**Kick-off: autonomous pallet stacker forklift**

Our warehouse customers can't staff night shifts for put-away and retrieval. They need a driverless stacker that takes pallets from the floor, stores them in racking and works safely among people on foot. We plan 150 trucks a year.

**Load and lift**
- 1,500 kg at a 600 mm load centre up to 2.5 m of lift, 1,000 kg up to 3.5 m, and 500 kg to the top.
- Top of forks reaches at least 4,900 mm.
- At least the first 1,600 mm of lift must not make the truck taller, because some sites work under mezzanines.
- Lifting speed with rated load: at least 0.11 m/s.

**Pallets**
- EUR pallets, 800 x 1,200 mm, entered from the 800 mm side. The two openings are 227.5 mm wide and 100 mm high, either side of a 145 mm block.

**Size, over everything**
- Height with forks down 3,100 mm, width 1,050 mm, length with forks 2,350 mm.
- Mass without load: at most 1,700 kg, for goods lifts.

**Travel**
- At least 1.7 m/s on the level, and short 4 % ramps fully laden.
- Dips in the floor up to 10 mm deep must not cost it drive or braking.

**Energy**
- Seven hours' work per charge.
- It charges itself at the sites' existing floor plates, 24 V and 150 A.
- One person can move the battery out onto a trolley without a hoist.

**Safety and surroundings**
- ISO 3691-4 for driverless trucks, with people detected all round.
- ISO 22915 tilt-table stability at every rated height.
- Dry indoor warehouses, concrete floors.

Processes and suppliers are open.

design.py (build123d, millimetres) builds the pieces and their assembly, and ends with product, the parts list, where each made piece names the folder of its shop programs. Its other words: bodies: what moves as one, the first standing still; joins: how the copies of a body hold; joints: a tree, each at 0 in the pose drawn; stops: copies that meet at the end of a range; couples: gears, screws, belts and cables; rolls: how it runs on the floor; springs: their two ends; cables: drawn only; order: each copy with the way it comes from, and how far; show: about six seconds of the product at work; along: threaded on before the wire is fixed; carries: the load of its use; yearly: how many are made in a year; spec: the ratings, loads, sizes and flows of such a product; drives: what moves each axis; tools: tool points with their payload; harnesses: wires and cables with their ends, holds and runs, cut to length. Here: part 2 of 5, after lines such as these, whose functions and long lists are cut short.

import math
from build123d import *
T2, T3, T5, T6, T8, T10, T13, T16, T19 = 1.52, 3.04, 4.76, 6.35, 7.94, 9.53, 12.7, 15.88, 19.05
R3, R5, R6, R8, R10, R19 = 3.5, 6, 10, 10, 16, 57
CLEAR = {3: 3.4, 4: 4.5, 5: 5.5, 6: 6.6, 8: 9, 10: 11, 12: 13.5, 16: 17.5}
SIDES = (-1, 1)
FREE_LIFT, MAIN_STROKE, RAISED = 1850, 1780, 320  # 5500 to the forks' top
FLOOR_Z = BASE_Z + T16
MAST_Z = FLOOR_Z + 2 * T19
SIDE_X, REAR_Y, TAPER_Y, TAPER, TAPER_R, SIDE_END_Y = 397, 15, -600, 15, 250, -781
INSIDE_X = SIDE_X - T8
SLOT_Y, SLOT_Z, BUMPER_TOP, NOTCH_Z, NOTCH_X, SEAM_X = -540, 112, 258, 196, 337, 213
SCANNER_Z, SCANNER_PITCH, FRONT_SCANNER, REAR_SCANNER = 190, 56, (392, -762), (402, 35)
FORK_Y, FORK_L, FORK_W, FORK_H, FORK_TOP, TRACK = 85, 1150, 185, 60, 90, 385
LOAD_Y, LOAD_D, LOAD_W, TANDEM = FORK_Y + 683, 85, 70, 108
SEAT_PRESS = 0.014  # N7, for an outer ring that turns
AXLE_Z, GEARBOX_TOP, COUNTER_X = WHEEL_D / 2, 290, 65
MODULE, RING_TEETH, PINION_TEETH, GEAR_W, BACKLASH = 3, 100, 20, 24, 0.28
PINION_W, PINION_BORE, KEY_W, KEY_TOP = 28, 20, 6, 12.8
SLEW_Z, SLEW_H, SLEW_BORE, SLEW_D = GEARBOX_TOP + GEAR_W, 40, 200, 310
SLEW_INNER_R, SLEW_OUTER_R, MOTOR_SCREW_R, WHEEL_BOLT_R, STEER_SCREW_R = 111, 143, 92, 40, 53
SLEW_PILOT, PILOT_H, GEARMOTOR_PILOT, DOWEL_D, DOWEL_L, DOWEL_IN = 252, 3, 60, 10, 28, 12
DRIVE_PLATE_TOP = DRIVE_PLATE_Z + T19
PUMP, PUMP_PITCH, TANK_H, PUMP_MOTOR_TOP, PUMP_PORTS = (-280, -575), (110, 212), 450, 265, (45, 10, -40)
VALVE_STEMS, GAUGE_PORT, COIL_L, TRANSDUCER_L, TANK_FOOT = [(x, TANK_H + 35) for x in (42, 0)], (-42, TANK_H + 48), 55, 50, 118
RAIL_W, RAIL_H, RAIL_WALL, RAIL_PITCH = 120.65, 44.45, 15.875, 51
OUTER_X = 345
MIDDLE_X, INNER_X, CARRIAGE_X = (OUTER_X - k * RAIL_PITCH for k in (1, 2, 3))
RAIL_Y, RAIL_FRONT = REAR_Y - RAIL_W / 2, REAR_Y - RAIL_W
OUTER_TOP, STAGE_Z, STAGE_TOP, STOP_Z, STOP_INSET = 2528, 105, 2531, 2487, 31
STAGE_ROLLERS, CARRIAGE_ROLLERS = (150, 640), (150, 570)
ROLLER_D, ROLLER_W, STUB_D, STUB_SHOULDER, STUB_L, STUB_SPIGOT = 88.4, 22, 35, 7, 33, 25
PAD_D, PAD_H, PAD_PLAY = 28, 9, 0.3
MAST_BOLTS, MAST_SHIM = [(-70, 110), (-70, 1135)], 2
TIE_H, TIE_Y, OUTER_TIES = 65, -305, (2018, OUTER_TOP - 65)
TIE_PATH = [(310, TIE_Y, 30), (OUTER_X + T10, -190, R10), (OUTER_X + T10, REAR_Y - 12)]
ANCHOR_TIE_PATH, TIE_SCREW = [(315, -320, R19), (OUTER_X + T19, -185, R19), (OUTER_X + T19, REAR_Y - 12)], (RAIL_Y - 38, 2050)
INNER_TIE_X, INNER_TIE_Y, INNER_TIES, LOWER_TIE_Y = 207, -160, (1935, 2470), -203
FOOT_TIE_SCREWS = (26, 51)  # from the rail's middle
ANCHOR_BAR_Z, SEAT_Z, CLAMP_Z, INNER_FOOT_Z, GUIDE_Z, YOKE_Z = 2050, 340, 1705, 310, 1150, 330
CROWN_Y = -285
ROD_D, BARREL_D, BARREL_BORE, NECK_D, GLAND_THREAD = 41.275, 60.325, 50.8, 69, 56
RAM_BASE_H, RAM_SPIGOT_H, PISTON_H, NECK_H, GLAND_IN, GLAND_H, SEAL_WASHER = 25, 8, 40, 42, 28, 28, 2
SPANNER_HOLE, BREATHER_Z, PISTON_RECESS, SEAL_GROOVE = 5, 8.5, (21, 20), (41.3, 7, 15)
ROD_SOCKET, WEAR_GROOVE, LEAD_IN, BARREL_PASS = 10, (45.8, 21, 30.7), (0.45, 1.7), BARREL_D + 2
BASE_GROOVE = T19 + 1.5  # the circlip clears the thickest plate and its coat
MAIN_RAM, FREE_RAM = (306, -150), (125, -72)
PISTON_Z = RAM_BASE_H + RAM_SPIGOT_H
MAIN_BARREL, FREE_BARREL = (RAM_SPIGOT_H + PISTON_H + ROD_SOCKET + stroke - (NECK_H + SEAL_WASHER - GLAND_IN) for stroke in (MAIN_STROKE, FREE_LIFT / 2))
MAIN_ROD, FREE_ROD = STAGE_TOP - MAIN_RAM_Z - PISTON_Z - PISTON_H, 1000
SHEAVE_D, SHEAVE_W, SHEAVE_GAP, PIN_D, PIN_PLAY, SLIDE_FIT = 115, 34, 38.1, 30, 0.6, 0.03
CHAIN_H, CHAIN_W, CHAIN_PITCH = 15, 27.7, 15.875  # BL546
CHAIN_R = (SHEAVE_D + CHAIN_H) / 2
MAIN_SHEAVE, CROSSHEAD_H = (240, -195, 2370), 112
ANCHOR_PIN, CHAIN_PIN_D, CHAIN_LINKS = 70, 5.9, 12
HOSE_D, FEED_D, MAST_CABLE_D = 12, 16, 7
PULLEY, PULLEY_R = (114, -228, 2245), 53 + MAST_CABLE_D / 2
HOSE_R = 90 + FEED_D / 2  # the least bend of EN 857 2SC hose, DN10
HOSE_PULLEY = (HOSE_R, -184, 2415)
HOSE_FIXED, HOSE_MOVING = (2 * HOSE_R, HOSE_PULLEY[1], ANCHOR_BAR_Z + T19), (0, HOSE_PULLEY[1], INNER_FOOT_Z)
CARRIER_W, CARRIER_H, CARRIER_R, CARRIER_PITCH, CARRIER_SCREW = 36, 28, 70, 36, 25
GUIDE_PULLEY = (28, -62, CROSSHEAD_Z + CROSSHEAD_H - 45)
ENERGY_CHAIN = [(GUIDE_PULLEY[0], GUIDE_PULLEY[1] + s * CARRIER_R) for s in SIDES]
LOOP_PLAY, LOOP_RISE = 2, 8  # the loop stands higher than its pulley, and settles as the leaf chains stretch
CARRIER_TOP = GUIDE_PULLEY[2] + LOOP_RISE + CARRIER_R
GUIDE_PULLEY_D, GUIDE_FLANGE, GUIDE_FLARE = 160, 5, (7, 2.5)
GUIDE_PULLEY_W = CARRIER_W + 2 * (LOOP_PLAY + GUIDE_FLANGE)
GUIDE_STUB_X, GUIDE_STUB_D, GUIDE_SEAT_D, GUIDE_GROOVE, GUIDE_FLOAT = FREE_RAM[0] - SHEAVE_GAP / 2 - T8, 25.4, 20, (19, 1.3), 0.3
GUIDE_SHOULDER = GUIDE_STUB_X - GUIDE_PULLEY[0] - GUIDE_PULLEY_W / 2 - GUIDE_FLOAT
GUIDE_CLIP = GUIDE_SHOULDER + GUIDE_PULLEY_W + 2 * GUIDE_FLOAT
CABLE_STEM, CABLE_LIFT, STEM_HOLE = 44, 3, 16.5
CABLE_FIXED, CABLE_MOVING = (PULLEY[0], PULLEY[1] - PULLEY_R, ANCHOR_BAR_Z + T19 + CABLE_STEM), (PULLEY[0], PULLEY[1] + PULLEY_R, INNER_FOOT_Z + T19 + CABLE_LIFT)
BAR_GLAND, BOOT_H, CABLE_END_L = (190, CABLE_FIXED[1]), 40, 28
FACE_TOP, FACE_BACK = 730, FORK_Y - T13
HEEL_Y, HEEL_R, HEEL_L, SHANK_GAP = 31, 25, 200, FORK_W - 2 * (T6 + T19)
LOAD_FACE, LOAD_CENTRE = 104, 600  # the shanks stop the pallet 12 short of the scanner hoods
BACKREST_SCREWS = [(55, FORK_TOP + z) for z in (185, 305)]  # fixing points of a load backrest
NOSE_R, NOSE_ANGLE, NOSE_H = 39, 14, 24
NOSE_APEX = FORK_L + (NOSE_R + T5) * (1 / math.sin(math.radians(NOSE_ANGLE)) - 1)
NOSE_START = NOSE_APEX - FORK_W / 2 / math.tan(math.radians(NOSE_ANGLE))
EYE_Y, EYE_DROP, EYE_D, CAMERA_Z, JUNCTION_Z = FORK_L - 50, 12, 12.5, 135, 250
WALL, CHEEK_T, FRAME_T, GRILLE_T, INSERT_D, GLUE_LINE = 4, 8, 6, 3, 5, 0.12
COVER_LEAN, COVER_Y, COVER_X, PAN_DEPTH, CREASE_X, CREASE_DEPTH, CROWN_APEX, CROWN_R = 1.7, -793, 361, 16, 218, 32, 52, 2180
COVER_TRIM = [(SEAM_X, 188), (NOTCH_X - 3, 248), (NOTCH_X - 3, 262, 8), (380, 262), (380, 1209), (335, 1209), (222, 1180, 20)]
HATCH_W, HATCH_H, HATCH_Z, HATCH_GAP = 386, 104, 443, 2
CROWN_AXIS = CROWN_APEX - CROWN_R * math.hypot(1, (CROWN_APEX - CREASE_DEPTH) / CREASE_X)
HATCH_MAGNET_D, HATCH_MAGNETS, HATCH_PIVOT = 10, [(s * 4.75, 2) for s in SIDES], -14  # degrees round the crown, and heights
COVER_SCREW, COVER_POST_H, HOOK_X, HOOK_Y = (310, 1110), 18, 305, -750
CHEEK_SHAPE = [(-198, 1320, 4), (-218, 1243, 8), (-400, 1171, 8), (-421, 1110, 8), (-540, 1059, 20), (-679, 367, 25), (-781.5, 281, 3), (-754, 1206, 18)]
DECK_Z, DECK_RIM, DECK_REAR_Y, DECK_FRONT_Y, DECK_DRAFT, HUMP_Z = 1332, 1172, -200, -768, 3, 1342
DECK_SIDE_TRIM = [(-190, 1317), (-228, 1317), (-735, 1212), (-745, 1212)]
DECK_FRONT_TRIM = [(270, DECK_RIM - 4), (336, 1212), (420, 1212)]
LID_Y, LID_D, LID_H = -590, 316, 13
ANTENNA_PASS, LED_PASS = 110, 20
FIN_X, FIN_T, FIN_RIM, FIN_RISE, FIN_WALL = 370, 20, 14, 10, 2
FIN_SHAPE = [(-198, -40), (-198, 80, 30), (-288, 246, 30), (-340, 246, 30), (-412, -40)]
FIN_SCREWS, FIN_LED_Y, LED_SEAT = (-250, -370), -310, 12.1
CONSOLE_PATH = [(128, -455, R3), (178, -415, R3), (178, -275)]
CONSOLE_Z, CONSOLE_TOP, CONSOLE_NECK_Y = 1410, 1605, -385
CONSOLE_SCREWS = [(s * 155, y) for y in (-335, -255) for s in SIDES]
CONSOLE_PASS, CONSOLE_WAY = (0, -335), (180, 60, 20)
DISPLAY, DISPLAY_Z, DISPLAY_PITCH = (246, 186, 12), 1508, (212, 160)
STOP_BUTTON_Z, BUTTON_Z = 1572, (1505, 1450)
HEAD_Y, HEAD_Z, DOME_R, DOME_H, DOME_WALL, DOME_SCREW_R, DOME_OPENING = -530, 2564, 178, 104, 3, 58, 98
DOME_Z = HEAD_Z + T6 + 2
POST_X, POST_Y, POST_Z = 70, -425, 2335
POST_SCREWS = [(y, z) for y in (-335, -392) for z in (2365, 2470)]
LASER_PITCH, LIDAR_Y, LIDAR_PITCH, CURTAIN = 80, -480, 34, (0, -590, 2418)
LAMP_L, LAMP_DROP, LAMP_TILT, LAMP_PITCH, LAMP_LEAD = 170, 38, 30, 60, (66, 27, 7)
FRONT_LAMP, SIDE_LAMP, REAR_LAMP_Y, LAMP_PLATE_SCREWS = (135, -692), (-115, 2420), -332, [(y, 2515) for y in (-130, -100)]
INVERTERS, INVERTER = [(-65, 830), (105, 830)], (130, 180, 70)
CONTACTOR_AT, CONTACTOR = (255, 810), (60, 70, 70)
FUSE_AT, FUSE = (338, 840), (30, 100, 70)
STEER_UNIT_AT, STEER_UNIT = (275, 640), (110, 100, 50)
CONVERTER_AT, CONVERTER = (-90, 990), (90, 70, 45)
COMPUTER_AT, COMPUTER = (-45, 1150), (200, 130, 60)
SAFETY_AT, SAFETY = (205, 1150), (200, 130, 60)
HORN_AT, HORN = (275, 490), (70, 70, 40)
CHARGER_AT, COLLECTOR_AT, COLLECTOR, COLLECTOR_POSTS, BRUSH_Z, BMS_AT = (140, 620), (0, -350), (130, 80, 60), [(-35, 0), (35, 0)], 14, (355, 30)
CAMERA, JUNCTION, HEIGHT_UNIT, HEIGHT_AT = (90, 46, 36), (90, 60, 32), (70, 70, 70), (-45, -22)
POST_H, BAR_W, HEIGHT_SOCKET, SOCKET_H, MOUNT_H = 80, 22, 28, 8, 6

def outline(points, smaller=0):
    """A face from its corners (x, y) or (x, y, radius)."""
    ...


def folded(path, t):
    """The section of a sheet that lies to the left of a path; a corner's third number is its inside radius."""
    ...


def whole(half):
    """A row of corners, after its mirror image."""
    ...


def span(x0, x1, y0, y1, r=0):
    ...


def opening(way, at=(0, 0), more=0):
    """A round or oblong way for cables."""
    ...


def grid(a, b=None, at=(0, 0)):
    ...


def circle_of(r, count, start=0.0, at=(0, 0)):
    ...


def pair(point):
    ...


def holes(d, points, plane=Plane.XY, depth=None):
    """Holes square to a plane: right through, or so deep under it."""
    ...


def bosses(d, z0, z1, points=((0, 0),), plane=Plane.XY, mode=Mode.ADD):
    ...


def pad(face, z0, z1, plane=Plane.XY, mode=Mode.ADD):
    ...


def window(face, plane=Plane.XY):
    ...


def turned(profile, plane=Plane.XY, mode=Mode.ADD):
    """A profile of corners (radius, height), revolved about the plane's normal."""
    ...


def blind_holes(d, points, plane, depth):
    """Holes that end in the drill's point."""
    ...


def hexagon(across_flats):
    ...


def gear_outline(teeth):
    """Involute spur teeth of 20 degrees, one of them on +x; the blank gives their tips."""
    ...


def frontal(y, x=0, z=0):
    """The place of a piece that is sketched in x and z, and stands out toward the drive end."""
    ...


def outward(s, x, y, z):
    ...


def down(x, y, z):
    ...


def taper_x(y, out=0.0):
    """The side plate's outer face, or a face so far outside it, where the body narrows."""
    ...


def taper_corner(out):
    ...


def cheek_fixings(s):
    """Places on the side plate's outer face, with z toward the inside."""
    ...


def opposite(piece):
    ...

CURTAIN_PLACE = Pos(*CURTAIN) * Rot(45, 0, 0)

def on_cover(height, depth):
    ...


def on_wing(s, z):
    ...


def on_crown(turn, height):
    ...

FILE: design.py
def ring_gear_blank():
    bore, tip, pilot = SLEW_BORE / 2, MODULE * (RING_TEETH / 2 + 1), SLEW_PILOT / 2 + 0.03  # its collar centres the slewing ring
    with BuildPart() as part:
        turned([(bore + 1, 0), (tip, 0), (tip, GEAR_W), (pilot + 6, GEAR_W), (pilot + 6, GEAR_W + PILOT_H), (pilot, GEAR_W + PILOT_H), (pilot, GEAR_W), (bore, GEAR_W), (bore, 1)])
    return part.part


def pinion_blank():
    bore, tip = PINION_BORE / 2, MODULE * (PINION_TEETH / 2 + 1)
    with BuildPart() as part:
        turned([(bore, 0), (tip, 0), (tip, PINION_W), (bore + 0.5, PINION_W), (bore, PINION_W - 0.5)])
    return part.part


def make_ring_gear():
    with BuildPart() as part:
        add(ring_gear_blank())
        pad(gear_outline(RING_TEETH), 0, GEAR_W + PILOT_H, mode=Mode.INTERSECT)
        holes(CLEAR[10], circle_of(SLEW_INNER_R, 6, 30))
    return part.part


def make_steering_pinion():
    with BuildPart() as part:
        add(pinion_blank())
        pad(gear_outline(PINION_TEETH), 0, PINION_W, mode=Mode.INTERSECT)
        window(span(0, KEY_TOP, -KEY_W / 2, KEY_W / 2))  # DIN 6885 keyway
    return part.part


def make_slewing_inner_ring():
    r = SLEW_PILOT / 2
    with BuildPart() as part:
        turned([(SLEW_BORE / 2, 0), (r - 0.6, 0), (r, 0.6), (r, 14), (r + 6, 20), (r, 26), (r, SLEW_H - 5), (SLEW_BORE / 2, SLEW_H - 5)])
        holes(CLEAR[10], circle_of(SLEW_INNER_R, 6, 30))
    return part.part


def make_slewing_outer_ring():
    r = SLEW_PILOT / 2 + 0.05
    with BuildPart() as part:
        turned([(r, 5), (SLEW_D / 2, 5), (SLEW_D / 2, SLEW_H), (r, SLEW_H), (r, 26), (r + 6, 20), (r, 14)])
        holes(10, circle_of(SLEW_OUTER_R, 8, 22.5))
        holes(DOWEL_D + 0.04, circle_of(SLEW_OUTER_R, 2, 45), Plane.XY.offset(SLEW_H), DOWEL_IN + 3)
    return part.part


def make_steering_motor():
    with BuildPart() as part:
        turned([(12.55, -8), (GEARMOTOR_PILOT / 2 - 0.02, -8), (GEARMOTOR_PILOT / 2 - 0.02, 0), (61, 0), (61, 10), (43, 10), (43, 95), (40, 95), (40, 215), (30, 215), (30, 245, 4), (0, 245), (0, 40), (20, 40), (20, 29.9), (12.55, 29.9)])
        bosses(16, 245, 253)
        holes(CLEAR[8], circle_of(STEER_SCREW_R, 4))
    return part.part


def make_steering_shaft():
    top = DRIVE_PLATE_TOP + 39.9 - (GEARBOX_TOP - 2)
    with BuildPart() as part:
        turned([(0, 0.5), (PINION_BORE / 2, 0.5), (PINION_BORE / 2, PINION_W), (12.5, PINION_W), (12.5, top - 9.9), (19.9, top - 9.9), (19.9, top), (0, top)])
        pad(span(0, KEY_TOP - 0.3, -KEY_W / 2, KEY_W / 2), 3, PINION_W - 3)
        bosses(8, 0, 20, mode=Mode.SUBTRACT)
    return part.part


# ---------------------------------------------------------------- mast

def rail(z0, z1):
    """A channel with its back on y = 0, and tapped holes for the stop screw."""
    extrude(span(-RAIL_W / 2, RAIL_W / 2, 0, RAIL_H), z1 - z0)
    pad(span(RAIL_WALL - RAIL_W / 2, RAIL_W / 2 - RAIL_WALL, RAIL_WALL, RAIL_H), 0, z1 - z0, mode=Mode.SUBTRACT)
    holes(12, [(STOP_INSET, STOP_Z - z0)], Plane.YZ)


def make_outer_rail():
    with BuildPart() as part:
        rail(MAST_Z, OUTER_TOP)
        holes(10, pair((RAIL_Y - TIE_SCREW[0], TIE_SCREW[1] - MAST_Z)), Plane.XZ)
    return part.part


def make_stage_rail():
    with BuildPart() as part:
        rail(STAGE_Z, STAGE_TOP)
        holes(STUB_SPIGOT, [(0, z - STAGE_Z) for z in STAGE_ROLLERS], Plane.XZ)
        holes(8, [(s * x, -RAIL_WALL / 2) for s in SIDES for x in FOOT_TIE_SCREWS], Plane(down(0, 0, 0)), 18)
    return part.part


def make_mast_boss():
    length = INSIDE_X - OUTER_X - MAST_SHIM
    with BuildPart() as part:
        turned([(8, 0), (21, 0), (21, length - 1), (20, length), (8, length)])
    return part.part


def make_outer_tie():
    with BuildPart() as part:
        extrude(folded(whole(TIE_PATH), T10), TIE_H)
        for s in SIDES:
            holes(8, [(y, z - OUTER_TIES[1]) for y, z in LAMP_PLATE_SCREWS], Plane.YZ.offset(s * OUTER_X))
    return part.part


def make_anchor_tie():  # each arm takes a main chain's 1.4 kN m at 102 MPa; a screw sets it on the rail, and it is welded all round
    with BuildPart() as part:
        extrude(folded(whole(ANCHOR_TIE_PATH), T19), TIE_H)
        for s in SIDES:
            holes(CLEAR[10], [(TIE_SCREW[0], TIE_SCREW[1] - OUTER_TIES[0])], Plane.YZ.offset(s * OUTER_X))
    return part.part


def make_anchor_bar():
    (x, y, _), (union_x, union_y, _) = MAIN_SHEAVE, HOSE_FIXED
    with BuildPart() as part:
        extrude(outline(whole([(*ANCHOR_TIE_PATH[0][:2], R19 + T19), ANCHOR_TIE_PATH[1][:2]]), T19 + 0.2), T19)
        window(span(-400, 400, -225, 0))
        pad(span(union_x - 20, union_x + 20, -240, union_y + 16, 10), 0, T19)
        holes(CLEAR[16], pair((x, y - CHAIN_R)))
        holes(16, [(union_x, union_y), CABLE_FIXED[:2], BAR_GLAND])
    return part.part


def ram_bracket_outline(front):
    return outline([(OUTER_X, RAIL_FRONT), (OUTER_X - RAIL_H, RAIL_FRONT), (266, RAIL_FRONT - 14, 12), (266, front, 14), (OUTER_X, front, 4)])


def make_ram_seat():
    with BuildPart() as part:
        extrude(ram_bracket_outline(LOWER_TIE_Y), T19)
        holes(PIN_D + 0.5, [MAIN_RAM])
    return part.part


def make_seat_gusset():
    with BuildPart() as part:
        extrude(outline([(RAIL_FRONT, 0), (-195, 0), (-195, -15), (RAIL_FRONT - 15, -140), (RAIL_FRONT, -140)]), T13)
    return part.part


def make_ram_collar():
    with BuildPart() as part:
        extrude(ram_bracket_outline(-192), T19)
        holes(BARREL_PASS, [MAIN_RAM])
    return part.part


def make_collar_strap():
    with BuildPart() as part:
        extrude(span(-180, REAR_Y - 12, -30, 30, 5), T6)
    return part.part


def make_lower_tie():
    with BuildPart() as part:
        extrude(span(-OUTER_X, OUTER_X, -50, T19 + 10, 5), T8)
    return part.part


def make_mast_crown():  # the radii beside the inner rails
    x, y = MIDDLE_X - RAIL_H, RAIL_FRONT - 12
    edge = [(285, CROWN_Y, 20), (OUTER_X - 5, -185, 20), (OUTER_X - 5, REAR_Y, 8), (x - 3, REAR_Y), (x - 3, y, 14), (212, y), (212, -199, 6)]
    with BuildPart() as part:
        extrude(outline(whole(edge)), T19)
        holes(CLEAR[12], pair(MAIN_RAM))
    return part.part


def make_crown_web():
    with BuildPart() as part:
        extrude(outline(whole([(270, 0), (270, -130, 5), (215, -130, 5), (170, -60, 60)])), T8)
    return part.part


def make_sheave_hanger():
    drop = STAGE_TOP - MAIN_SHEAVE[2]
    with BuildPart() as part:
        extrude(outline(whole([(32, -36, 25), (75, drop)])), T8)
        holes(PIN_D + 0.3, [(0, 0)])
    return part.part


def pulley_hanger(z):
    with BuildPart() as part:
        extrude(outline(whole([(25, -28, 20), (25, STAGE_TOP - z)])), T13)
        holes(STUB_SPIGOT, [(0, 0)])
    return part.part


def make_pulley_hanger():
    return pulley_hanger(PULLEY[2])


def make_hose_pulley_hanger():
    return pulley_hanger(HOSE_PULLEY[2])


def make_foot_tie():  # spaces the middle rails, and carries no stage
    with BuildPart() as part:
        extrude(outline(whole([(240, -140, 10), (270, RAIL_FRONT - 2, 10), (MIDDLE_X + 3, RAIL_FRONT - 2, 3), (MIDDLE_X + 3, -60, 3)])), T13)
        holes(CLEAR[8], [p for y in FOOT_TIE_SCREWS for p in pair((MIDDLE_X - RAIL_WALL / 2, RAIL_Y - y))])
    return part.part


def make_inner_tie():
    with BuildPart() as part:
        extrude(folded(whole([(INNER_TIE_X, INNER_TIE_Y, R8), (INNER_TIE_X, RAIL_FRONT)]), T8), 50)
    return part.part


RAM_TONGUE = [(167, RAIL_FRONT), (167, -32, 15), (80, -32, 15), (55, -100, 15)]


def make_inner_foot():
    x, y, _ = MAIN_SHEAVE
    with BuildPart() as part:
        extrude(outline(whole([(263, INNER_TIE_Y, 10), (263, RAIL_FRONT - 3), (INNER_X + 3, RAIL_FRONT - 3), (INNER_X, RAIL_FRONT), (*RAM_TONGUE[0], 20)] + RAM_TONGUE[1:])), T19)
        pad(span(-25, PULLEY[0] + 25, HOSE_MOVING[1] - 14, INNER_TIE_Y + 15, 10), 0, T19)
        holes(PIN_D + 0.5, pair(FREE_RAM))
        holes(CLEAR[16], pair((x, y + CHAIN_R)))
        holes(16, [HOSE_MOVING[:2], ENERGY_CHAIN[0]])
        holes(STEM_HOLE, [CABLE_MOVING[:2]])
    return part.part


def make_foot_web():
    with BuildPart() as part:
        extrude(span(-215, 215, 0, 90, 3), T13)
    return part.part


def carrier_screws(k):
    x, y = ENERGY_CHAIN[k]
    return [(x + s * CARRIER_SCREW, y) for s in SIDES]


CARRIER_FEET = (GUIDE_Z + T19, YOKE_Z + RAISED + T19)


def make_energy_chain():
    (x, y0), (_, y1) = ENERGY_CHAIN
    middle, bend, w, h = GUIDE_PULLEY[1], CARRIER_TOP - CARRIER_R, CARRIER_W / 2, CARRIER_H / 2
    with BuildLine(Plane.YZ.offset(x)) as path:
        Line((y0, CARRIER_FEET[0]), (y0, bend))
        ThreePointArc((y0, bend), (middle, CARRIER_TOP), (y1, bend))
        Line((y1, bend), (y1, CARRIER_FEET[1]))
    way = path.wire()
    count = round(way.length / CARRIER_PITCH)
    with BuildPart() as part:
        for s in SIDES:
            sweep(Pos(x + s * (w - 3), y0, CARRIER_FEET[0]) * span(-2, 2, -h, h), way)
        with Locations(*[Plane(way @ (k / count), x_dir=(1, 0, 0), z_dir=way % (k / count)) for k in range(1, count)]):
            with Locations((0, 2 - h), (0, h - 2)):
                Box(CARRIER_W - 8, 2, 16)
            with Locations(*[Pos(s * (w - 1), 0) * Rot(0, 90, 0) for s in SIDES]):
                Cylinder(9, 2)
        for k, z in enumerate(CARRIER_FEET):
            for p in carrier_screws(k):
                pad(Pos(*p) * span(-10, 10, -h, h), z, z + 4)
            holes(CLEAR[5], carrier_screws(k), Plane.XY.offset(z + 4), 4)
    return part.part


def make_guide_pulley():
    """It rises with the crosshead, half as fast as the carriage, and so stays in the energy chain's loop and holds both legs upright."""
    bore, rim, tread = GUIDE_SEAT_D / 2 + 0.15, GUIDE_PULLEY_D / 2, CARRIER_R - CARRIER_H / 2 - LOOP_PLAY
    w, track, (deep, wide) = GUIDE_PULLEY_W / 2, CARRIER_W / 2 + LOOP_PLAY, GUIDE_FLARE
    side = [(bore, w - 0.5), (bore + 0.5, w), (rim, w), (rim, track + wide), (rim - deep, track), (tread, track)]  # the flanges flare, to lead the links in
    with BuildPart() as part:
        turned(side + [(r, -z) for r, z in side[::-1]])
    return part.part


def make_guide_pulley_stub():  # welded to the crosshead, clear of the sheave pin's head; with a DIN 471 groove
    r, seat, groove, land = GUIDE_STUB_D / 2, (GUIDE_SEAT_D - SLIDE_FIT) / 2, GUIDE_GROOVE[0] / 2, GUIDE_CLIP + GUIDE_GROOVE[1]
    with BuildPart() as part:
        turned([(0, 0), (r, 0), (r, GUIDE_SHOULDER), (seat, GUIDE_SHOULDER), (seat, GUIDE_CLIP), (groove, GUIDE_CLIP), (groove, land), (seat, land),
                (seat, land + 2), (seat - 1, land + 3), (0, land + 3)])
    return part.part


def make_ram_guide():
    x, y = FREE_RAM
    with BuildPart() as part:
        extrude(outline(whole([(INNER_TIE_X, INNER_TIE_Y, 5), (INNER_TIE_X, RAIL_FRONT)] + RAM_TONGUE)), T19)
        holes(BARREL_PASS, pair(FREE_RAM))
        holes(CLEAR[16], pair((x, y - CHAIN_R)))
        holes(16, [ENERGY_CHAIN[0]])
        holes(5, carrier_screws(0))
    return part.part


def make_guide_web():
    with BuildPart() as part:
        extrude(span(-INNER_TIE_X, INNER_TIE_X, -80, 0, 3), T13)
    return part.part


def make_roller_stub():  # seat of a 35 mm mast roller, with a DIN 471 groove; its weld is ground flush with the rail's web
    r, groove, spigot, clip = (STUB_D - SLIDE_FIT) / 2, STUB_D / 2 - 1, STUB_SPIGOT / 2 - 0.1, STUB_SHOULDER + ROLLER_W
    with BuildPart() as part:
        turned([(0, -15), (spigot - 3, -15), (spigot, -12), (spigot, 0), (23, 0), (23, STUB_SHOULDER), (r, STUB_SHOULDER), (r, clip), (groove, clip), (groove, clip + 1.6), (r, clip + 1.6),
                (r, STUB_L - 0.5), (r - 0.5, STUB_L), (0, STUB_L)])
        holes(12, [(0, 0)])
        holes(CLEAR[12], [(0, 0)], depth=15)
        holes(PAD_D, [(0, 0)], Plane.XY.offset(STUB_L), PAD_H)
    return part.part


def make_thrust_pad():  # a set screw behind it takes up the weldments' spread, from -1.8 to +3
    with BuildPart() as part:
        bosses(PAD_D - 0.05, 0, PAD_H)
        chamfer(part.edges().filter_by(GeomType.CIRCLE), 1)
    return part.part


def make_roller_tyre():
    with BuildPart() as part:
        turned([(24.05, 0), (ROLLER_D / 2, 0, 3), (ROLLER_D / 2, ROLLER_W, 3), (24.05, ROLLER_W), (24.05, 14), (27.05, 11), (24.05, 8)])
    return part.part


def make_roller_race():
    with BuildPart() as part:
        turned([(STUB_D / 2, 0), (24, 0), (24, 8), (27, 11), (24, 14), (24, ROLLER_W), (STUB_D / 2, ROLLER_W)])
    return part.part


def make_chain_sheave():  # seats of two 6206 bearings
    r, w, seat, track = SHEAVE_D / 2, SHEAVE_W / 2, (62 - SEAT_PRESS) / 2, (CHAIN_W + 1.5) / 2
    with BuildPart() as part:
        turned([(31.5, -w), (r + 8, -w), (r + 9, 1 - w), (r + 9, -track), (r, -track), (r, track), (r + 9, track), (r + 9, w - 1), (r + 8, w), (31.5, w),
                (seat, w - 0.5), (seat, 1), (28, 1), (28, -1), (seat, -1), (seat, 0.5 - w)])
    return part.part


def make_sheave_pin():  # with a DIN 471 groove
    r, groove, w = (PIN_D - SLIDE_FIT) / 2, PIN_D / 2 - 0.7, SHEAVE_GAP / 2 + T8
    clip = w + PIN_PLAY
    with BuildPart() as part:
        turned([(0, -w - 3), (17.5, -w - 3), (18, -w - 2.5), (18, -w), (r, -w), (r, clip), (groove, clip), (groove, clip + 1.6), (r, clip + 1.6),
                (r, clip + 3.8), (r - 0.7, clip + 4.5), (0, clip + 4.5)])
    return part.part


def pulley(pitch_r, d):
    """A wheel for a hose or cable of that diameter."""
    r, root, rim = pitch_r + 5, pitch_r - d / 2, (ROLLER_W - d - 1) / 2
    with BuildPart() as part:
        turned([(STUB_D / 2 + 0.15, 0.2), (r, 0.2), (r, rim), (root, rim), (root, ROLLER_W - rim), (r, ROLLER_W - rim), (r, ROLLER_W - 0.2), (STUB_D / 2 + 0.15, ROLLER_W - 0.2)])
    return part.part


def make_hose_pulley():
    return pulley(HOSE_R, FEED_D)


def make_cable_pulley():
    return pulley(PULLEY_R, MAST_CABLE_D)


def make_chain_anchor():
    with BuildPart() as part:
        bosses(16, -45, 45)
        pad(span(-12, 12, -10, 10, 3), 45, ANCHOR_PIN + 8)
        for s in SIDES:
            pad(span(s * 2.35, s * 7.25, -11, 11), ANCHOR_PIN - 7, ANCHOR_PIN + 9, mode=Mode.SUBTRACT)
        holes(CHAIN_PIN_D, [(0, ANCHOR_PIN)], Plane.YZ)
    return part.part


def make_chain_end():
    with BuildPart() as part:
        for k in range(CHAIN_LINKS):
            link = span(-CHAIN_H / 2, CHAIN_H / 2, k * CHAIN_PITCH, (k + 1) * CHAIN_PITCH + 12, 5.5)
            for x in ((-7.2, 2.4), (-12, -2.4, 7.2))[k % 2]:
                pad(link, x, x + 4.8, Plane.YZ)
        bosses(CHAIN_PIN_D, -12, 12, [(0, 6)], Plane.YZ)
    return part.part


# ---------------------------------------------------------------- single-acting rams

def make_ram_base():  # M16 x 1.5 port, DIN 471 groove, bevel for the weld
    r, spigot, tail = BARREL_D / 2 - 0.15, BARREL_BORE / 2 - 0.1, PIN_D / 2
    with BuildPart() as part:
        turned([(8, -26), (tail - 1, -26), (tail, -25), (tail, -BASE_GROOVE - 1.6), (tail - 0.7, -BASE_GROOVE - 1.6), (tail - 0.7, -BASE_GROOVE), (tail, -BASE_GROOVE), (tail, 0),
                (r - 1, 0), (r, 1), (r, RAM_BASE_H - 4), (spigot + 1.2, RAM_BASE_H), (spigot, RAM_BASE_H), (spigot, PISTON_Z - 1), (spigot - 1, PISTON_Z), (7.25, PISTON_Z), (7.25, -10), (8, -10)])
    return part.part


def barrel(length):  # with a 15 degree lead-in for the seal
    r, bore = BARREL_D / 2, BARREL_BORE / 2
    with BuildPart() as part:
        turned([(bore, 0), (r, 0), (r, length), (bore + LEAD_IN[0], length), (bore, length - LEAD_IN[1])])
    return part.part


def make_main_barrel():
    return barrel(MAIN_BARREL)


def make_free_lift_barrel():
    return barrel(FREE_BARREL)


def make_ram_neck():  # thread M56 x 2, its relief, and a 15 degree cone that closes the seal for the barrel
    r, seat, thread = NECK_D / 2, BARREL_D / 2 + 0.05, GLAND_THREAD / 2
    with BuildPart() as part:
        turned([(seat, -10), (r - 1, -10), (r, -9), (r, NECK_H), (thread, NECK_H), (thread, 12), (thread + 0.25, 12), (thread + 0.25, 5), (thread - 1.1, 5), (BARREL_BORE / 2 + 0.2, 0), (seat, 0)])
        holes(5, [(0, BREATHER_Z)], Plane.XZ.offset(r), 10)
    return part.part


def make_ram_gland():  # thread M56 x 2; groove for a 1 5/8 in wiper
    r, thread, bore = NECK_D / 2, GLAND_THREAD / 2, ROD_D / 2 + 0.05
    with BuildPart() as part:
        turned([(bore + 1, -GLAND_IN), (thread - 1.5, -GLAND_IN), (thread, 1.5 - GLAND_IN), (thread, -4), (thread - 1.5, -4), (thread - 1.5, 0), (r, 0), (r, GLAND_H - 2), (r - 2, GLAND_H), (bore, GLAND_H),
                (bore, 24), (24, 24), (24, 19), (bore, 19), (bore, 1 - GLAND_IN)])
        blind_holes(SPANNER_HOLE, pair((29, 0)), Plane.XY.offset(GLAND_H), 6)  # for a pin spanner
    return part.part


def make_guide_piston():  # its socket centres it on the rod; grooves for a 2 in U-cup and a wear ring
    r, recess, deep, seat, top = BARREL_BORE / 2 - 0.2, PISTON_RECESS[0] / 2, PISTON_RECESS[1], ROD_D / 2 + 0.03, PISTON_H + ROD_SOCKET
    with BuildPart() as part:
        turned([(recess, 0), (r - 1, 0), (r, 1), (r, top - 0.5), (r - 0.5, top), (seat, top), (seat, PISTON_H), (CLEAR[12] / 2, PISTON_H), (CLEAR[12] / 2, deep), (recess, deep)])
        for d, z0, z1 in (SEAL_GROOVE, WEAR_GROOVE):
            turned([(d / 2, z0), (d / 2, z1), (r, z1), (r, z0)], mode=Mode.SUBTRACT)
    return part.part


def make_wear_ring():
    d, z0, z1 = WEAR_GROOVE
    with BuildPart() as part:
        bosses(BARREL_BORE - 0.1, z0 + 0.1, z1 - 0.1)
        holes(d, [(0, 0)])
        window(span(0, d, -1, 1))
    return part.part


def piston_rod(length):  # its ends are ground square, with a lead-in for the wiper
    r, (less, run) = ROD_D / 2, LEAD_IN
    with BuildPart() as part:
        turned([(0, 0), (r - less, 0), (r, run), (r, length - run), (r - less, length), (0, length)])
        holes(12, [(0, 0)], Plane.XY.offset(length), 30)
        holes(12, [(0, 0)], Plane(down(0, 0, 0)), 30)
    return part.part


def make_main_rod():
    return piston_rod(MAIN_ROD)


def make_free_lift_rod():
    return piston_rod(FREE_ROD)


def make_crosshead_block():
    with BuildPart() as part:
        extrude(span(-SHEAVE_GAP / 2, SHEAVE_GAP / 2, -28, 28), T19)
        holes(CLEAR[12], [(0, 0)])
    return part.part


def make_crosshead_cheek():
    with BuildPart() as part:
        extrude(outline(whole([(32, -CROSSHEAD_H, 3), (62, -30, 30), (62, 72, 55)])), T8)
        holes(PIN_D + 0.3, [(0, 0)])
    return part.part


def make_union(length):
    """A hose union or burst valve with an M16 x 1.5 stud."""
    with BuildPart() as part:
        extrude(hexagon(22), 8)
        bosses(16, -length, 16)
        holes(8, [(0, 0)])
    return part.part


def make_breather():
    with BuildPart() as part:
        extrude(hexagon(8), 4)
        bosses(5, -4, 7)
        holes(2.5, [(0, 0)])
    return part.part


def make_hose_tee():
    with BuildPart() as part:
        bosses(16, -30, 42)
        extrude(span(-11, 11, -11, 11, 3), 34)
        bosses(16, -20, 0, [(0, 22)], Plane.YZ)
    return part.part

def make_pump_unit():
    block = Plane.XY.offset(TANK_H)
    with BuildPart() as part:
        extrude(span(-70, 70, -TANK_FOOT, TANK_FOOT, 10), 6)
        pad(span(-90, 90, -95, 95, 25), 6, TANK_H)
        pad(span(-65, 65, -65, 65, 4), 0, 70, block)  # valve block
        turned([(0, 70), (62, 70), (62, PUMP_MOTOR_TOP - 14, 10), (0, PUMP_MOTOR_TOP - 14)], block)  # motor
        pad(span(-42, 42, -60, -28, 6), PUMP_MOTOR_TOP - 34, PUMP_MOTOR_TOP, block)  # terminal box
        bosses(28, 0, 22, [(-50, -79)], block)  # filler and breather
        bosses(18, 65, 75, [(y, TANK_H + 35) for y in PUMP_PORTS], Plane.YZ)
        bosses(16, 65, 65 + COIL_L, VALVE_STEMS, Plane.XZ)  # stems of the lowering valve, and of the holding valve in series with it
        holes(14, [GAUGE_PORT], Plane.XZ.offset(65), 14)  # ISO 6149 M14 port, on the rams' side of both
        holes(CLEAR[8], grid(*PUMP_PITCH))
    return part.part


def make_pressure_transducer():
    with BuildPart() as part:
        extrude(hexagon(22), 10)
        bosses(14, -11, 0)
        bosses(21, 10, 42)
        bosses(12, 42, TRANSDUCER_L)
    return part.part


# ---------------------------------------------------------------- carriage and forks, drawn lowered

def make_carriage_plate():
    half, low, sill = (TRACK + FORK_W) / 2, FORK_TOP - FORK_H, FORK_TOP - T6 - R6
    x0, x1, x2, x3 = (TRACK / 2 + s * (SHANK_GAP + T19) / 2 + t * (T19 / 2 + 0.2) for s in SIDES for t in SIDES)
    cable = [(x0, sill - 2), (x0 - 12, sill - 2, 5), (x0 - 12, FORK_TOP - 3, 5), (x0, FORK_TOP - 3)]
    notch = [(x0, low), *cable, (x0, YOKE_Z), (x1, YOKE_Z), (x1, FORK_TOP - T6), (x2, FORK_TOP - T6), (x2, YOKE_Z), (x3, YOKE_Z), (x3, low)]  # slots for the shanks
    with BuildPart() as part:
        extrude(outline(whole(notch + [(half + 10, low, 3), (half + 10, FACE_TOP, 10)])), T13)
        window(span(-150, 150, 390, 660, 30))
        window(span(-36, 36, CAMERA_Z - 15, CAMERA_Z + 15, 8))
        holes(5, case_holes(CAMERA, (0, CAMERA_Z)) + case_holes(JUNCTION, (0, JUNCTION_Z)))
    return part.part


def make_carriage_cheek():
    with BuildPart() as part:
        extrude(outline([(FACE_BACK, 110), (FACE_BACK, 700), (RAIL_Y - 40, 610, 20), (RAIL_Y - 40, 110, 20)]), T19)
        holes(STUB_SPIGOT, [(RAIL_Y, z) for z in CARRIAGE_ROLLERS])
    return part.part


def shank(back):
    """An L in one piece, which takes the heel's 4.4 kN m through the carriage plate without a weld; its blade lies in the fork."""
    low, high, step = FORK_TOP - FORK_H, FORK_TOP - T6 - R6, FORK_Y + HEEL_L
    blade = [(FORK_Y + 700, low), (FORK_Y + 860, low + 24), (FORK_Y + 860, high), (step - 15, high, 20), (step - 50, FORK_TOP, 20)]
    with BuildPart() as part:
        extrude(outline([(HEEL_Y, low, HEEL_R), *blade, (LOAD_FACE, FORK_TOP, HEEL_R), (LOAD_FACE, YOKE_Z - 30, 10), (FORK_Y, YOKE_Z), *back]), T19)
    return part.part


def make_outer_shank():
    with BuildPart() as part:
        add(shank([(FACE_BACK, YOKE_Z), (FACE_BACK, FACE_TOP - 10), (HEEL_Y, FACE_TOP - 10, 8)]))
        holes(8, BACKREST_SCREWS)
    return part.part


def make_inner_shank():
    return shank([(HEEL_Y, YOKE_Z)])


def make_carriage_yoke():
    x, y = FREE_RAM
    with BuildPart() as part:
        extrude(span(T19 - CARRIAGE_X, CARRIAGE_X - T19, -29, FACE_BACK), T19)
        holes(CLEAR[16], pair((x, y + CHAIN_R)))
        holes(16, [ENERGY_CHAIN[1]])
        holes(5, carrier_screws(1))
    return part.part


def make_fork():
    half = FORK_W / 2
    flat = half - T6 - R6 - 4
    with BuildPart() as part:
        pad(folded([(half, -FORK_H), (half, 0, R6), (-half, 0, R6), (-half, -FORK_H)], T6), -NOSE_START, 0, Plane.XZ)
        pad(outline([(-flat, NOSE_START), (flat, NOSE_START), (flat, NOSE_START + 6), (half - 1.5, NOSE_START + 6), (0, NOSE_APEX, NOSE_R + T5), (1.5 - half, NOSE_START + 6), (-flat, NOSE_START + 6)]), -T6, 0)
        for s in SIDES:  # the shanks' heels rise through its corners, and are welded along them
            pad(span(s * SHANK_GAP / 2, s * FORK_W, -20, HEEL_L, 8), -T6 - R6 - 4, 0, mode=Mode.SUBTRACT)
        window(span(-45, 45, LOAD_Y - FORK_Y - 110, LOAD_Y - FORK_Y + 125, 20))  # over the load wheels
    return part.part


def make_fork_nose():
    with BuildPart() as part:
        pad(folded([(FORK_W / 2 - 0.4, NOSE_START + 1.6), (0, NOSE_APEX, NOSE_R), (0.4 - FORK_W / 2, NOSE_START + 1.6)], T5), -FORK_H, -T6)
        window(outline([(NOSE_START + 10, -FORK_H), (FORK_L - 45, -T6 - NOSE_H), (FORK_L + 5, -T6 - NOSE_H), (FORK_L + 5, -FORK_H)]), Plane.YZ)
        holes(EYE_D, [(0, -T6 - EYE_DROP)], Plane.XZ.offset(-FORK_L))
    return part.part


def make_photocell_lug():
    with BuildPart() as part:
        extrude(outline(whole([(18, -NOSE_H, 5), (18, 0)])), T6)
        holes(12, [(0, -EYE_DROP)])
    return part.part


def make_photocell():
    with BuildPart() as part:
        bosses(12, -25, 25)
        extrude(hexagon(17), 4)
    return part.part


# ---------------------------------------------------------------- covers

def cover_form(wall=0):
    """The front cover as a solid, with y up and z out of its face; with a wall, the room behind it."""
    pan = outline(whole([(COVER_X + 2, -24), (COVER_X, PAN_DEPTH, 12)]), wall)
    panel = outline(whole([(0, CROWN_APEX, CROWN_R), (CREASE_X, CREASE_DEPTH, 40), (258, PAN_DEPTH, 30), (283, PAN_DEPTH), (283, -24)]), wall)
    bevel = outline(whole([(0, CROWN_APEX, 2300), (340, 21), (340, -400)]), wall)
    kick = outline(whole([(0, 49, 2300), (SEAM_X - 8, CREASE_DEPTH, 30), (345, 4), (345, -90)]), wall)
    with BuildPart() as part:
        pad(panel, -1240, -160, Plane.XZ)
        pad(bevel, -200, 1100, Plane(Pos(0, 1150, CREASE_DEPTH) * Rot(90 - 15, 0, 0) * Pos(0, -CREASE_DEPTH)), Mode.INTERSECT)
        pad(kick, -60, 160, Plane(Pos(0, 262, CREASE_DEPTH) * Rot(90 - 24, 0, 0) * Pos(0, -CREASE_DEPTH)))
        pad(pan, -1240, -160, Plane.XZ)
        pad(span(-400, 400, 170 - wall, 1230 + wall), -15 - wall, 100, mode=Mode.INTERSECT)
    return part.part


def hatch_outline(more=0):
    return span(-HATCH_W / 2 - more, HATCH_W / 2 + more, HATCH_Z - HATCH_H / 2 - more, HATCH_Z + HATCH_H / 2 + more, 10 + max(more, 0))


def make_front_cover():
    with BuildPart() as part:
        add(cover_form())
        add(cover_form(WALL), mode=Mode.SUBTRACT)
        pad(outline(whole(COVER_TRIM)), 0, 100, mode=Mode.INTERSECT)
        window(hatch_outline(HATCH_GAP))
        holes(CLEAR[8], pair(COVER_SCREW))
    return part.part


def crowned(inner, t):
    """A sheet that is rolled about the axis of the cover's crown."""
    slope = math.radians(6)
    apex = CROWN_AXIS + inner / math.cos(slope)
    pad(folded(whole([(0, apex, inner), (260, apex - 260 * math.tan(slope))]), t), -HATCH_Z - 100, -HATCH_Z + 100, Plane.XZ)


def make_hatch():  # 12 N on its lower edge tips its upper edge out
    with BuildPart() as part:
        crowned(CROWN_R - WALL, T2)
        pad(hatch_outline(), 0, 100, mode=Mode.INTERSECT)
    return part.part


def make_hatch_frame():  # open behind the hatch's lower third
    with BuildPart() as blank:
        crowned(CROWN_R - WALL - FRAME_T, FRAME_T)
        pad(span(-205, 205, HATCH_Z - 68, HATCH_Z + 68, 10), 0, 100, mode=Mode.INTERSECT)
        relief = HATCH_W / 2 + HATCH_GAP
        window(Pos(0, HATCH_Z) * outline(whole([(relief, -HATCH_H / 2 - HATCH_GAP, 8), (relief, HATCH_PIVOT, 3), (165, HATCH_PIVOT, 3), (165, 42, 10)])))
        with Locations(*[on_crown(turn, HATCH_Z + z) for turn, z in HATCH_MAGNETS]):
            Cylinder(HATCH_MAGNET_D / 2 + 0.1, 3 * FRAME_T, mode=Mode.SUBTRACT)
    with BuildPart() as part:
        thicken(max((face for face in blank.faces() if face.normal_at().Z > 0.9), key=lambda face: face.area), -FRAME_T)
    return part.part


def make_hatch_grille():  # the drive is seen and greased through it, and no finger passes
    with BuildPart() as part:
        crowned(CROWN_R - WALL - FRAME_T - GRILLE_T, GRILLE_T)
        pad(span(-205, 205, HATCH_Z - 64, HATCH_Z + 54, 10), 0, 100, mode=Mode.INTERSECT)
        for x, z in grid(160, 44, (0, HATCH_Z)) + pair((80, HATCH_Z)):
            window(span(x - 70, x + 70, z - 3, z + 3, 2))
    return part.part


def make_cover_hook():
    depth, top = PAN_DEPTH - WALL, DRIVE_PLATE_TOP
    with BuildPart() as part:
        pad(folded([on_cover(top + 60, depth), (on_cover(top, depth)[0], top, R3), (HOOK_Y - T3, top, R3), (HOOK_Y - T3, top - 14)], T3), -20, 20, Plane.YZ)
    return part.part


def make_cover_post():
    with BuildPart() as part:
        extrude(hexagon(13), COVER_POST_H)
        bosses(6, -8, 0)
        holes(6, [(0, 0)], Plane.XY.offset(COVER_POST_H), 12)
    return part.part


def make_cover_screw():  # ISO 7380-2
    with BuildPart() as part:
        add(make_button_screw(6, 12))
        bosses(13.6, 0, 1.1)
    return part.part


def make_right_cheek():
    with BuildPart() as side:
        pad(outline([(SIDE_X, -170), (SIDE_X, TAPER_Y, TAPER_R), (taper_x(-810), -810), (300, -810), (300, -170)]), 250, 1350)
        pad(outline(CHEEK_SHAPE), 300, 420, Plane.YZ, Mode.INTERSECT)
    with BuildPart() as part:
        thicken([face for face in side.faces() if face.normal_at().X > 0.9], CHEEK_T)
        for place in cheek_fixings(1):
            blind_holes(INSERT_D, [(0, 0)], Plane(place), 5.2)
    return part.part


def make_left_cheek():
    return opposite(make_right_cheek())


DECK_PLAN = whole([(taper_x(DECK_FRONT_Y, CHEEK_T), DECK_FRONT_Y, 23), taper_corner(CHEEK_T), (SIDE_X + CHEEK_T, DECK_REAR_Y, 23)])


def deck_form(wall=0, below=0):
    """The deck as a solid; with a wall, the room under it."""
    hump = whole([(0, -789, 2300), (245, DECK_FRONT_Y - 4, 45), (205, -390, 150)])
    smaller = wall - below * math.tan(math.radians(DECK_DRAFT))
    with BuildPart() as part:
        for corners, top, edge in ((DECK_PLAN, DECK_Z, 14), (hump, HUMP_Z, 28)):
            with BuildPart() as lobe:
                extrude(Pos(0, 0, DECK_RIM - below) * outline(corners, smaller), top - wall - DECK_RIM + below, taper=DECK_DRAFT)
                fillet(lobe.edges().group_by(Axis.Z)[-1], edge - wall)
    return part.part


def make_deck():
    with BuildPart() as part:
        add(deck_form())
        add(deck_form(WALL, 10), mode=Mode.SUBTRACT)
        window(outline(DECK_SIDE_TRIM + [(-745, 1100), (-190, 1100)]), Plane.YZ)
        for s in SIDES:
            pad(outline([(s * x, z) for x, z in DECK_FRONT_TRIM + [(420, DECK_RIM - 4)]]), 740, 800, Plane.XZ, Mode.SUBTRACT)
        top = Plane.XY.offset(DECK_Z)
        window(opening(CONSOLE_WAY, CONSOLE_PASS), top)
        holes(CLEAR[8], CONSOLE_SCREWS, top)
        holes(CLEAR[5], [(s * FIN_X, y) for s in SIDES for y in FIN_SCREWS], top)
        holes(LED_PASS, pair((FIN_X, FIN_LED_Y)), top)
        holes(ANTENNA_PASS, [(0, LID_Y)], top)
    return part.part


def dish_form(profile, wall):
    """A solid of revolution from the right half of its section."""
    with BuildPart() as part:
        revolve(Plane.XZ * (outline(whole(profile), wall) & span(0, 400, -100, 200)), Axis.Z)
    return part.part


def lid_form(wall=0):
    return dish_form([(LID_D / 2 + 5, -20), (LID_D / 2 - 3, LID_H, 9)], wall)


def make_antenna_lid():
    with BuildPart() as part:
        add(lid_form())
        add(lid_form(DOME_WALL), mode=Mode.SUBTRACT)
        split(bisect_by=Plane.XY)
    return part.part


def make_antenna():
    with BuildPart() as part:
        turned([(0, -16), (8, -16), (8, 0), (42, 0), (40, 18, 8), (0, 18)])
    return part.part


def make_light_guide():
    with BuildPart() as part:
        extrude(outline(FIN_SHAPE), FIN_T)
        window(span(-500, 0, -50, 0))
        holes(5, [(y, FIN_T / 2) for y in FIN_SCREWS], Plane.XZ, 20)
        blind_holes(LED_SEAT, [(FIN_LED_Y, FIN_T / 2)], Plane.XZ, 30)
    return part.part


def fin_form(wall=0, below=0):
    slope = 35
    smaller = FIN_RIM + wall / math.cos(math.radians(slope)) - below * math.tan(math.radians(slope))
    with BuildPart() as part:
        extrude(Pos(0, 0, -below) * outline(FIN_SHAPE, smaller), FIN_RISE - wall + below, taper=slope)
        fillet(part.edges().group_by(Axis.Z)[-1], 7 - wall)
    return part.part


def make_right_fin_shell():
    with BuildPart() as part:
        add(fin_form())
        add(fin_form(FIN_WALL, 4), mode=Mode.SUBTRACT)
        window(span(-500, 0, -50, 0))
    return part.part


def make_left_fin_shell():
    return opposite(make_right_fin_shell())


def make_status_led():
    with BuildPart() as part:
        bosses(12, 0, 26)
        bosses(16, -14, 0)
    return part.part


# ---------------------------------------------------------------- console

def console_room():
    return outline(whole([p[:2] for p in CONSOLE_PATH[:2]] + [(CONSOLE_PATH[2][0], -200)]), T3 + 0.3)


def make_console_shell():
    face = Plane(frontal(CONSOLE_PATH[0][1], 0, DISPLAY_Z))
    with BuildPart() as part:
        pad(folded(whole(CONSOLE_PATH), T3), DECK_Z + 0.5, CONSOLE_TOP)
        window(span(-500, CONSOLE_NECK_Y, 1300, CONSOLE_Z), Plane.YZ)
        window(outline([(-368, CONSOLE_TOP), (-275, DECK_Z + 10), (-200, DECK_Z + 10), (-200, CONSOLE_TOP)]), Plane.YZ)
        window(span(-96, 96, -71, 71, 4), face)
        holes(CLEAR[4], grid(*DISPLAY_PITCH), face)
        with Locations(*[on_wing(s, z) for s in SIDES for z in (STOP_BUTTON_Z, *BUTTON_Z)]):
            Cylinder(11.25, 10, mode=Mode.SUBTRACT)  # IEC 60947 22 mm
    return part.part


def make_console_foot():
    with BuildPart() as part:
        pad(folded([(-460, CONSOLE_Z), (CONSOLE_NECK_Y, CONSOLE_Z, R3), (CONSOLE_NECK_Y, DECK_Z, R3), (-240, DECK_Z)], T3), -180, 180, Plane.YZ)
        pad(console_room(), DECK_Z, CONSOLE_TOP, mode=Mode.INTERSECT)
        window(opening(CONSOLE_WAY, CONSOLE_PASS), Plane.XY.offset(DECK_Z))
        holes(CLEAR[6], CONSOLE_SCREWS, Plane.XY.offset(DECK_Z))
    return part.part


def make_console_back():
    with BuildPart() as part:
        pad(folded([(-460, CONSOLE_TOP - T3), (-372, CONSOLE_TOP - T3, R3), (-278, DECK_Z + T3, R3), (-240, DECK_Z + T3)], T3), -180, 180, Plane.YZ)
        pad(console_room(), DECK_Z, CONSOLE_TOP, mode=Mode.INTERSECT)
        holes(CLEAR[6], CONSOLE_SCREWS[2:], Plane.XY.offset(DECK_Z))
    return part.part


def make_display():
    w, h, d = DISPLAY
    with BuildPart() as part:
        extrude(span(-w / 2, w / 2, -h / 2, h / 2, 10), d)
        chamfer(part.edges().group_by(Axis.Z)[-1], 2)
        pad(span(-108, 108, -74, 74, 2), d - 2, d, mode=Mode.SUBTRACT)
        pad(span(-95, 95, -70, 70, 5), -28, 0)
        bosses(14, -34, -28)
        bosses(4, 0, 9, grid(*DISPLAY_PITCH), mode=Mode.SUBTRACT)
    return part.part


def make_display_glass():
    with BuildPart() as part:
        pad(span(-106.8, 106.8, -72.8, 72.8, 2), DISPLAY[2] - 2, DISPLAY[2] - 0.5)
    return part.part


def make_stop_button():
    with BuildPart() as part:
        turned([(0, -32), (11, -32), (11, 0), (14.5, 0), (14.5, 8), (9, 8), (9, 13), (18, 13), (18, 25, 7), (0, 25)])
    return part.part


def make_push_button():
    with BuildPart() as part:
        turned([(0, -32), (11, -32), (11, 0), (14.5, 0), (14.5, 5, 1.5), (10.5, 5), (10.5, 3.5), (0, 3.5)])
    return part.part


def make_key_switch():  # with its key drawn out
    with BuildPart() as part:
        add(make_push_button())
        pad(span(-1, 1, -4, 4), -10, 4, mode=Mode.SUBTRACT)
    return part.part


# ---------------------------------------------------------------- sensor head and lamps

def make_head_lug():
    with BuildPart() as part:
        extrude(span(POST_Y + 15, TIE_Y, POST_Z + 10, OUTER_TOP - 5, 4), T10)
        holes(8, POST_SCREWS)
    return part.part


def make_post_shim():  # chosen to suit the welded lugs
    with BuildPart() as part:
        extrude(span(POST_Y + 15, TIE_Y - 12, POST_Z + 10, POST_Z + 155, 4), T2)
        holes(CLEAR[8], POST_SCREWS)
    return part.part


def make_head_post():
    with BuildPart() as part:
        pad(folded(whole([(POST_X, POST_Y, R5), (POST_X, TIE_Y - 10)]), T5), POST_Z, HEAD_Z)
        holes(CLEAR[8], POST_SCREWS, Plane.YZ)
    return part.part


def make_head_plate():
    x, y = FRONT_LAMP
    with BuildPart() as part:
        bosses(2 * DOME_R - 14, 0, T6, [(0, HEAD_Y)])
        extrude(span(-POST_X - 8, POST_X + 8, HEAD_Y, TIE_Y - 5, 8), T6)
        extrude(span(-x - 45, x + 45, y - 16, y + 30, 8), T6)
        holes(CLEAR[5], grid(LASER_PITCH, at=(0, HEAD_Y)))
        holes(30, [(0, HEAD_Y + 25)])
        holes(6, [(s * x + t * LAMP_PITCH / 2, y) for s in SIDES for t in SIDES])
    return part.part


def make_lidar_shelf():
    with BuildPart() as part:
        extrude(outline(whole([(40, LIDAR_Y - 45, 20), (55, POST_Y, 20), (45, REAR_LAMP_Y + 16, 6)])), T5)
        holes(CLEAR[4], grid(LIDAR_PITCH, at=(0, LIDAR_Y)))
        holes(6, pair((LAMP_PITCH / 2, REAR_LAMP_Y)))
    return part.part


def make_curtain_bracket():
    _, y, z = CURTAIN
    with BuildPart() as part:
        pad(folded([(y + 48, HEAD_Z), (y + 48, z + 48, R5), (y - 32, z - 32)], T5), -42, 42, Plane.YZ)
        holes(CLEAR[5], grid(SCANNER_PITCH), Plane(CURTAIN_PLACE), 10)
    return part.part


def dome_form(wall=0):
    return dish_form([(DOME_R + 2, -20), (DOME_R - 4, 54, 55), (92, DOME_H, 100)], wall)


def make_head_dome():
    with BuildPart() as part:
        add(dome_form())
        add(dome_form(DOME_WALL), mode=Mode.SUBTRACT)
        split(bisect_by=Plane.XY)
        holes(DOME_OPENING, [(0, 0)])
        holes(CLEAR[4], circle_of(DOME_SCREW_R, 4, 45))
    return part.part


LASER_H = DOME_Z + DOME_H - DOME_WALL - HEAD_Z - T6


def make_navigation_laser():
    with BuildPart() as part:
        extrude(span(-53, 53, -53, 53, 22), LASER_H)
        bosses(14, -6, 0, [(0, 25)])
        bosses(5, 0, 12, grid(LASER_PITCH), mode=Mode.SUBTRACT)
        holes(4, circle_of(DOME_SCREW_R, 4, 45), Plane.XY.offset(LASER_H), 10)
    return part.part


def make_laser_window():
    with BuildPart() as part:
        turned([(0, 0), (42, 0), (42, 62), (47, 63), (47, 70, 2), (0, 70)])
    return part.part


def make_floor_scanner():
    with BuildPart() as part:
        extrude(span(-40, 40, -40, 40, 16), 66)
        turned([(0, 66), (39, 66), (39, 80), (37, 80), (32, 128), (35, 128), (35, 138, 3), (0, 138)])
        bosses(12, -6, 0)
        bosses(5, 0, 10, grid(SCANNER_PITCH), mode=Mode.SUBTRACT)
    return part.part


def make_curtain_scanner():
    with BuildPart() as part:
        extrude(span(-52, 52, -55, 52, 14), 34)
        fillet(part.edges().group_by(Axis.Z)[-1], 4)
        bosses(12, 52, 58, [(30, 16)], Plane.YZ)
        bosses(5, 0, 10, grid(SCANNER_PITCH), mode=Mode.SUBTRACT)
    return part.part


def make_curtain_window():
    with BuildPart() as part:
        turned([(0, 34), (36, 34), (43, 76), (45, 76), (45, 86, 3), (0, 86)])
    return part.part


def make_obstacle_lidar():
    with BuildPart() as part:
        turned([(0, 0), (33, 0), (33, 18), (29, 18), (31, 60), (34, 60), (34, 68, 3), (0, 68)])
        bosses(12, 25, 40, [(0, 9)], Plane.YZ)
        bosses(4, 0, 9, grid(LIDAR_PITCH), mode=Mode.SUBTRACT)
    return part.part


def make_lamp_plate():
    y, z = SIDE_LAMP
    with BuildPart() as part:
        extrude(Pos(y, 0) * outline(whole([(45, z - 20, 5), (45, z + 20, 10), (30, z + 40, 10), (30, OUTER_TOP, 5)])), T8)
        holes(CLEAR[8], LAMP_PLATE_SCREWS)
        holes(6, [(y + s * LAMP_PITCH / 2, z) for s in SIDES])
    return part.part


def make_lamp_bracket():
    half = LAMP_L / 2 + T3
    with BuildPart() as part:
        pad(folded(whole([(half, 0, R3), (half, LAMP_DROP + 12)]), T3), -14, 14, Plane.XZ)
        holes(CLEAR[6], pair((LAMP_PITCH / 2, 0)))
        holes(CLEAR[6], [(0, LAMP_DROP)], Plane.YZ)
    return part.part


def make_lamp():
    with BuildPart() as part:
        pad(outline(whole([(14, -22, 6), (21, -4, 6), (21, 20, 2)])), -LAMP_L / 2, LAMP_L / 2, Plane.YZ)
        bosses(10, -LAMP_LEAD[1], -20, [LAMP_LEAD[::2]], Plane.XZ)
        for s in SIDES:
            holes(6, [(0, 0)], Plane(outward(s, LAMP_L / 2, 0, 0)), 10)
    return part.part


def make_lamp_lens():
    with BuildPart() as part:
        pad(span(-80, 80, -17, 17, 14), 20, 25)
        fillet(part.edges().group_by(Axis.Z)[-1], 3)
    return part.part


# ---------------------------------------------------------------- electrics

def case_holes(size, at=(0, 0)):
    return grid(size[0] + 16, size[1] - 16, at) if size[1] > 100 else [(at[0] + s * (size[0] / 2 + 8), at[1]) for s in SIDES]


def make_case(size, sockets=(), posts=(), headers=()):
    """A bought unit with a mounting flange, round sockets, M8 terminal posts and 12-way 3.81 headers."""
    w, h, d = size
    with BuildPart() as part:
        extrude(span(-w / 2, w / 2, -h / 2, h / 2, 5), d)
        chamfer(part.edges().group_by(Axis.Z)[-1], 2)
        extrude(span(-w / 2 - 14, w / 2 + 14, -h / 2, h / 2, 4), 6)
        holes(CLEAR[5], case_holes(size))
        if sockets:
            bosses(16, d, d + SOCKET_H, sockets)
        for x, y in headers:
            pad(span(x - 24, x + 24, y - 4, y + 4), d - 3, d + SOCKET_H)
        if posts:
            bosses(20, d, POST_H, posts)
            holes(8, posts, Plane.XY.offset(POST_H), 18)
    return part.part


def make_height_encoder():
    with BuildPart() as part:
        add(make_case(HEIGHT_UNIT, [(0, 18)]))
        bosses(16, 0, HEIGHT_UNIT[1] / 2 + SOCKET_H, [(0, HEIGHT_SOCKET)], Plane.XZ)
    return part.part


def make_charging_collector():  # its sprung brushes ride up onto the charger's floor plate
    with BuildPart() as part:
        add(make_case(COLLECTOR, posts=COLLECTOR_POSTS))
        for x, _ in COLLECTOR_POSTS:
            pad(outline(whole([(18, BRUSH_Z - FLOOR_Z), (28, BRUSH_Z + 6 - FLOOR_Z), (28, 0)])), x - 12, x + 12, Plane.YZ)
    return part.part


def make_tie_mount():
    with BuildPart() as part:
        extrude(span(-10, 10, -10, 10), 2)
        extrude(span(-6, 6, -4, 4), MOUNT_H)
        pad(span(-3, 3, -4, 4), 2, 4, mode=Mode.SUBTRACT)
    return part.part


PANEL_UNITS = [(INVERTER, INVERTERS[0]), (INVERTER, INVERTERS[1]), (CONTACTOR, CONTACTOR_AT), (FUSE, FUSE_AT), (STEER_UNIT, STEER_UNIT_AT),
               (CONVERTER, CONVERTER_AT), (COMPUTER, COMPUTER_AT), (SAFETY, SAFETY_AT), (HORN, HORN_AT), (CONTACTOR, CHARGER_AT)]
UNIT_SCREWS = [p for size, at in PANEL_UNITS for p in case_holes(size, at)]
CONTROL_SOCKETS = [(x, z) for z in (42, 0, -42) for x in (-76, -38, 0, 38, 76)]
INVERTER_SOCKETS, SMALL_SOCKETS = [(-42, 34), (0, 20), (42, 34), (42, 6), (-42, 6)], [(-30, 0), (0, 0), (30, 0)]
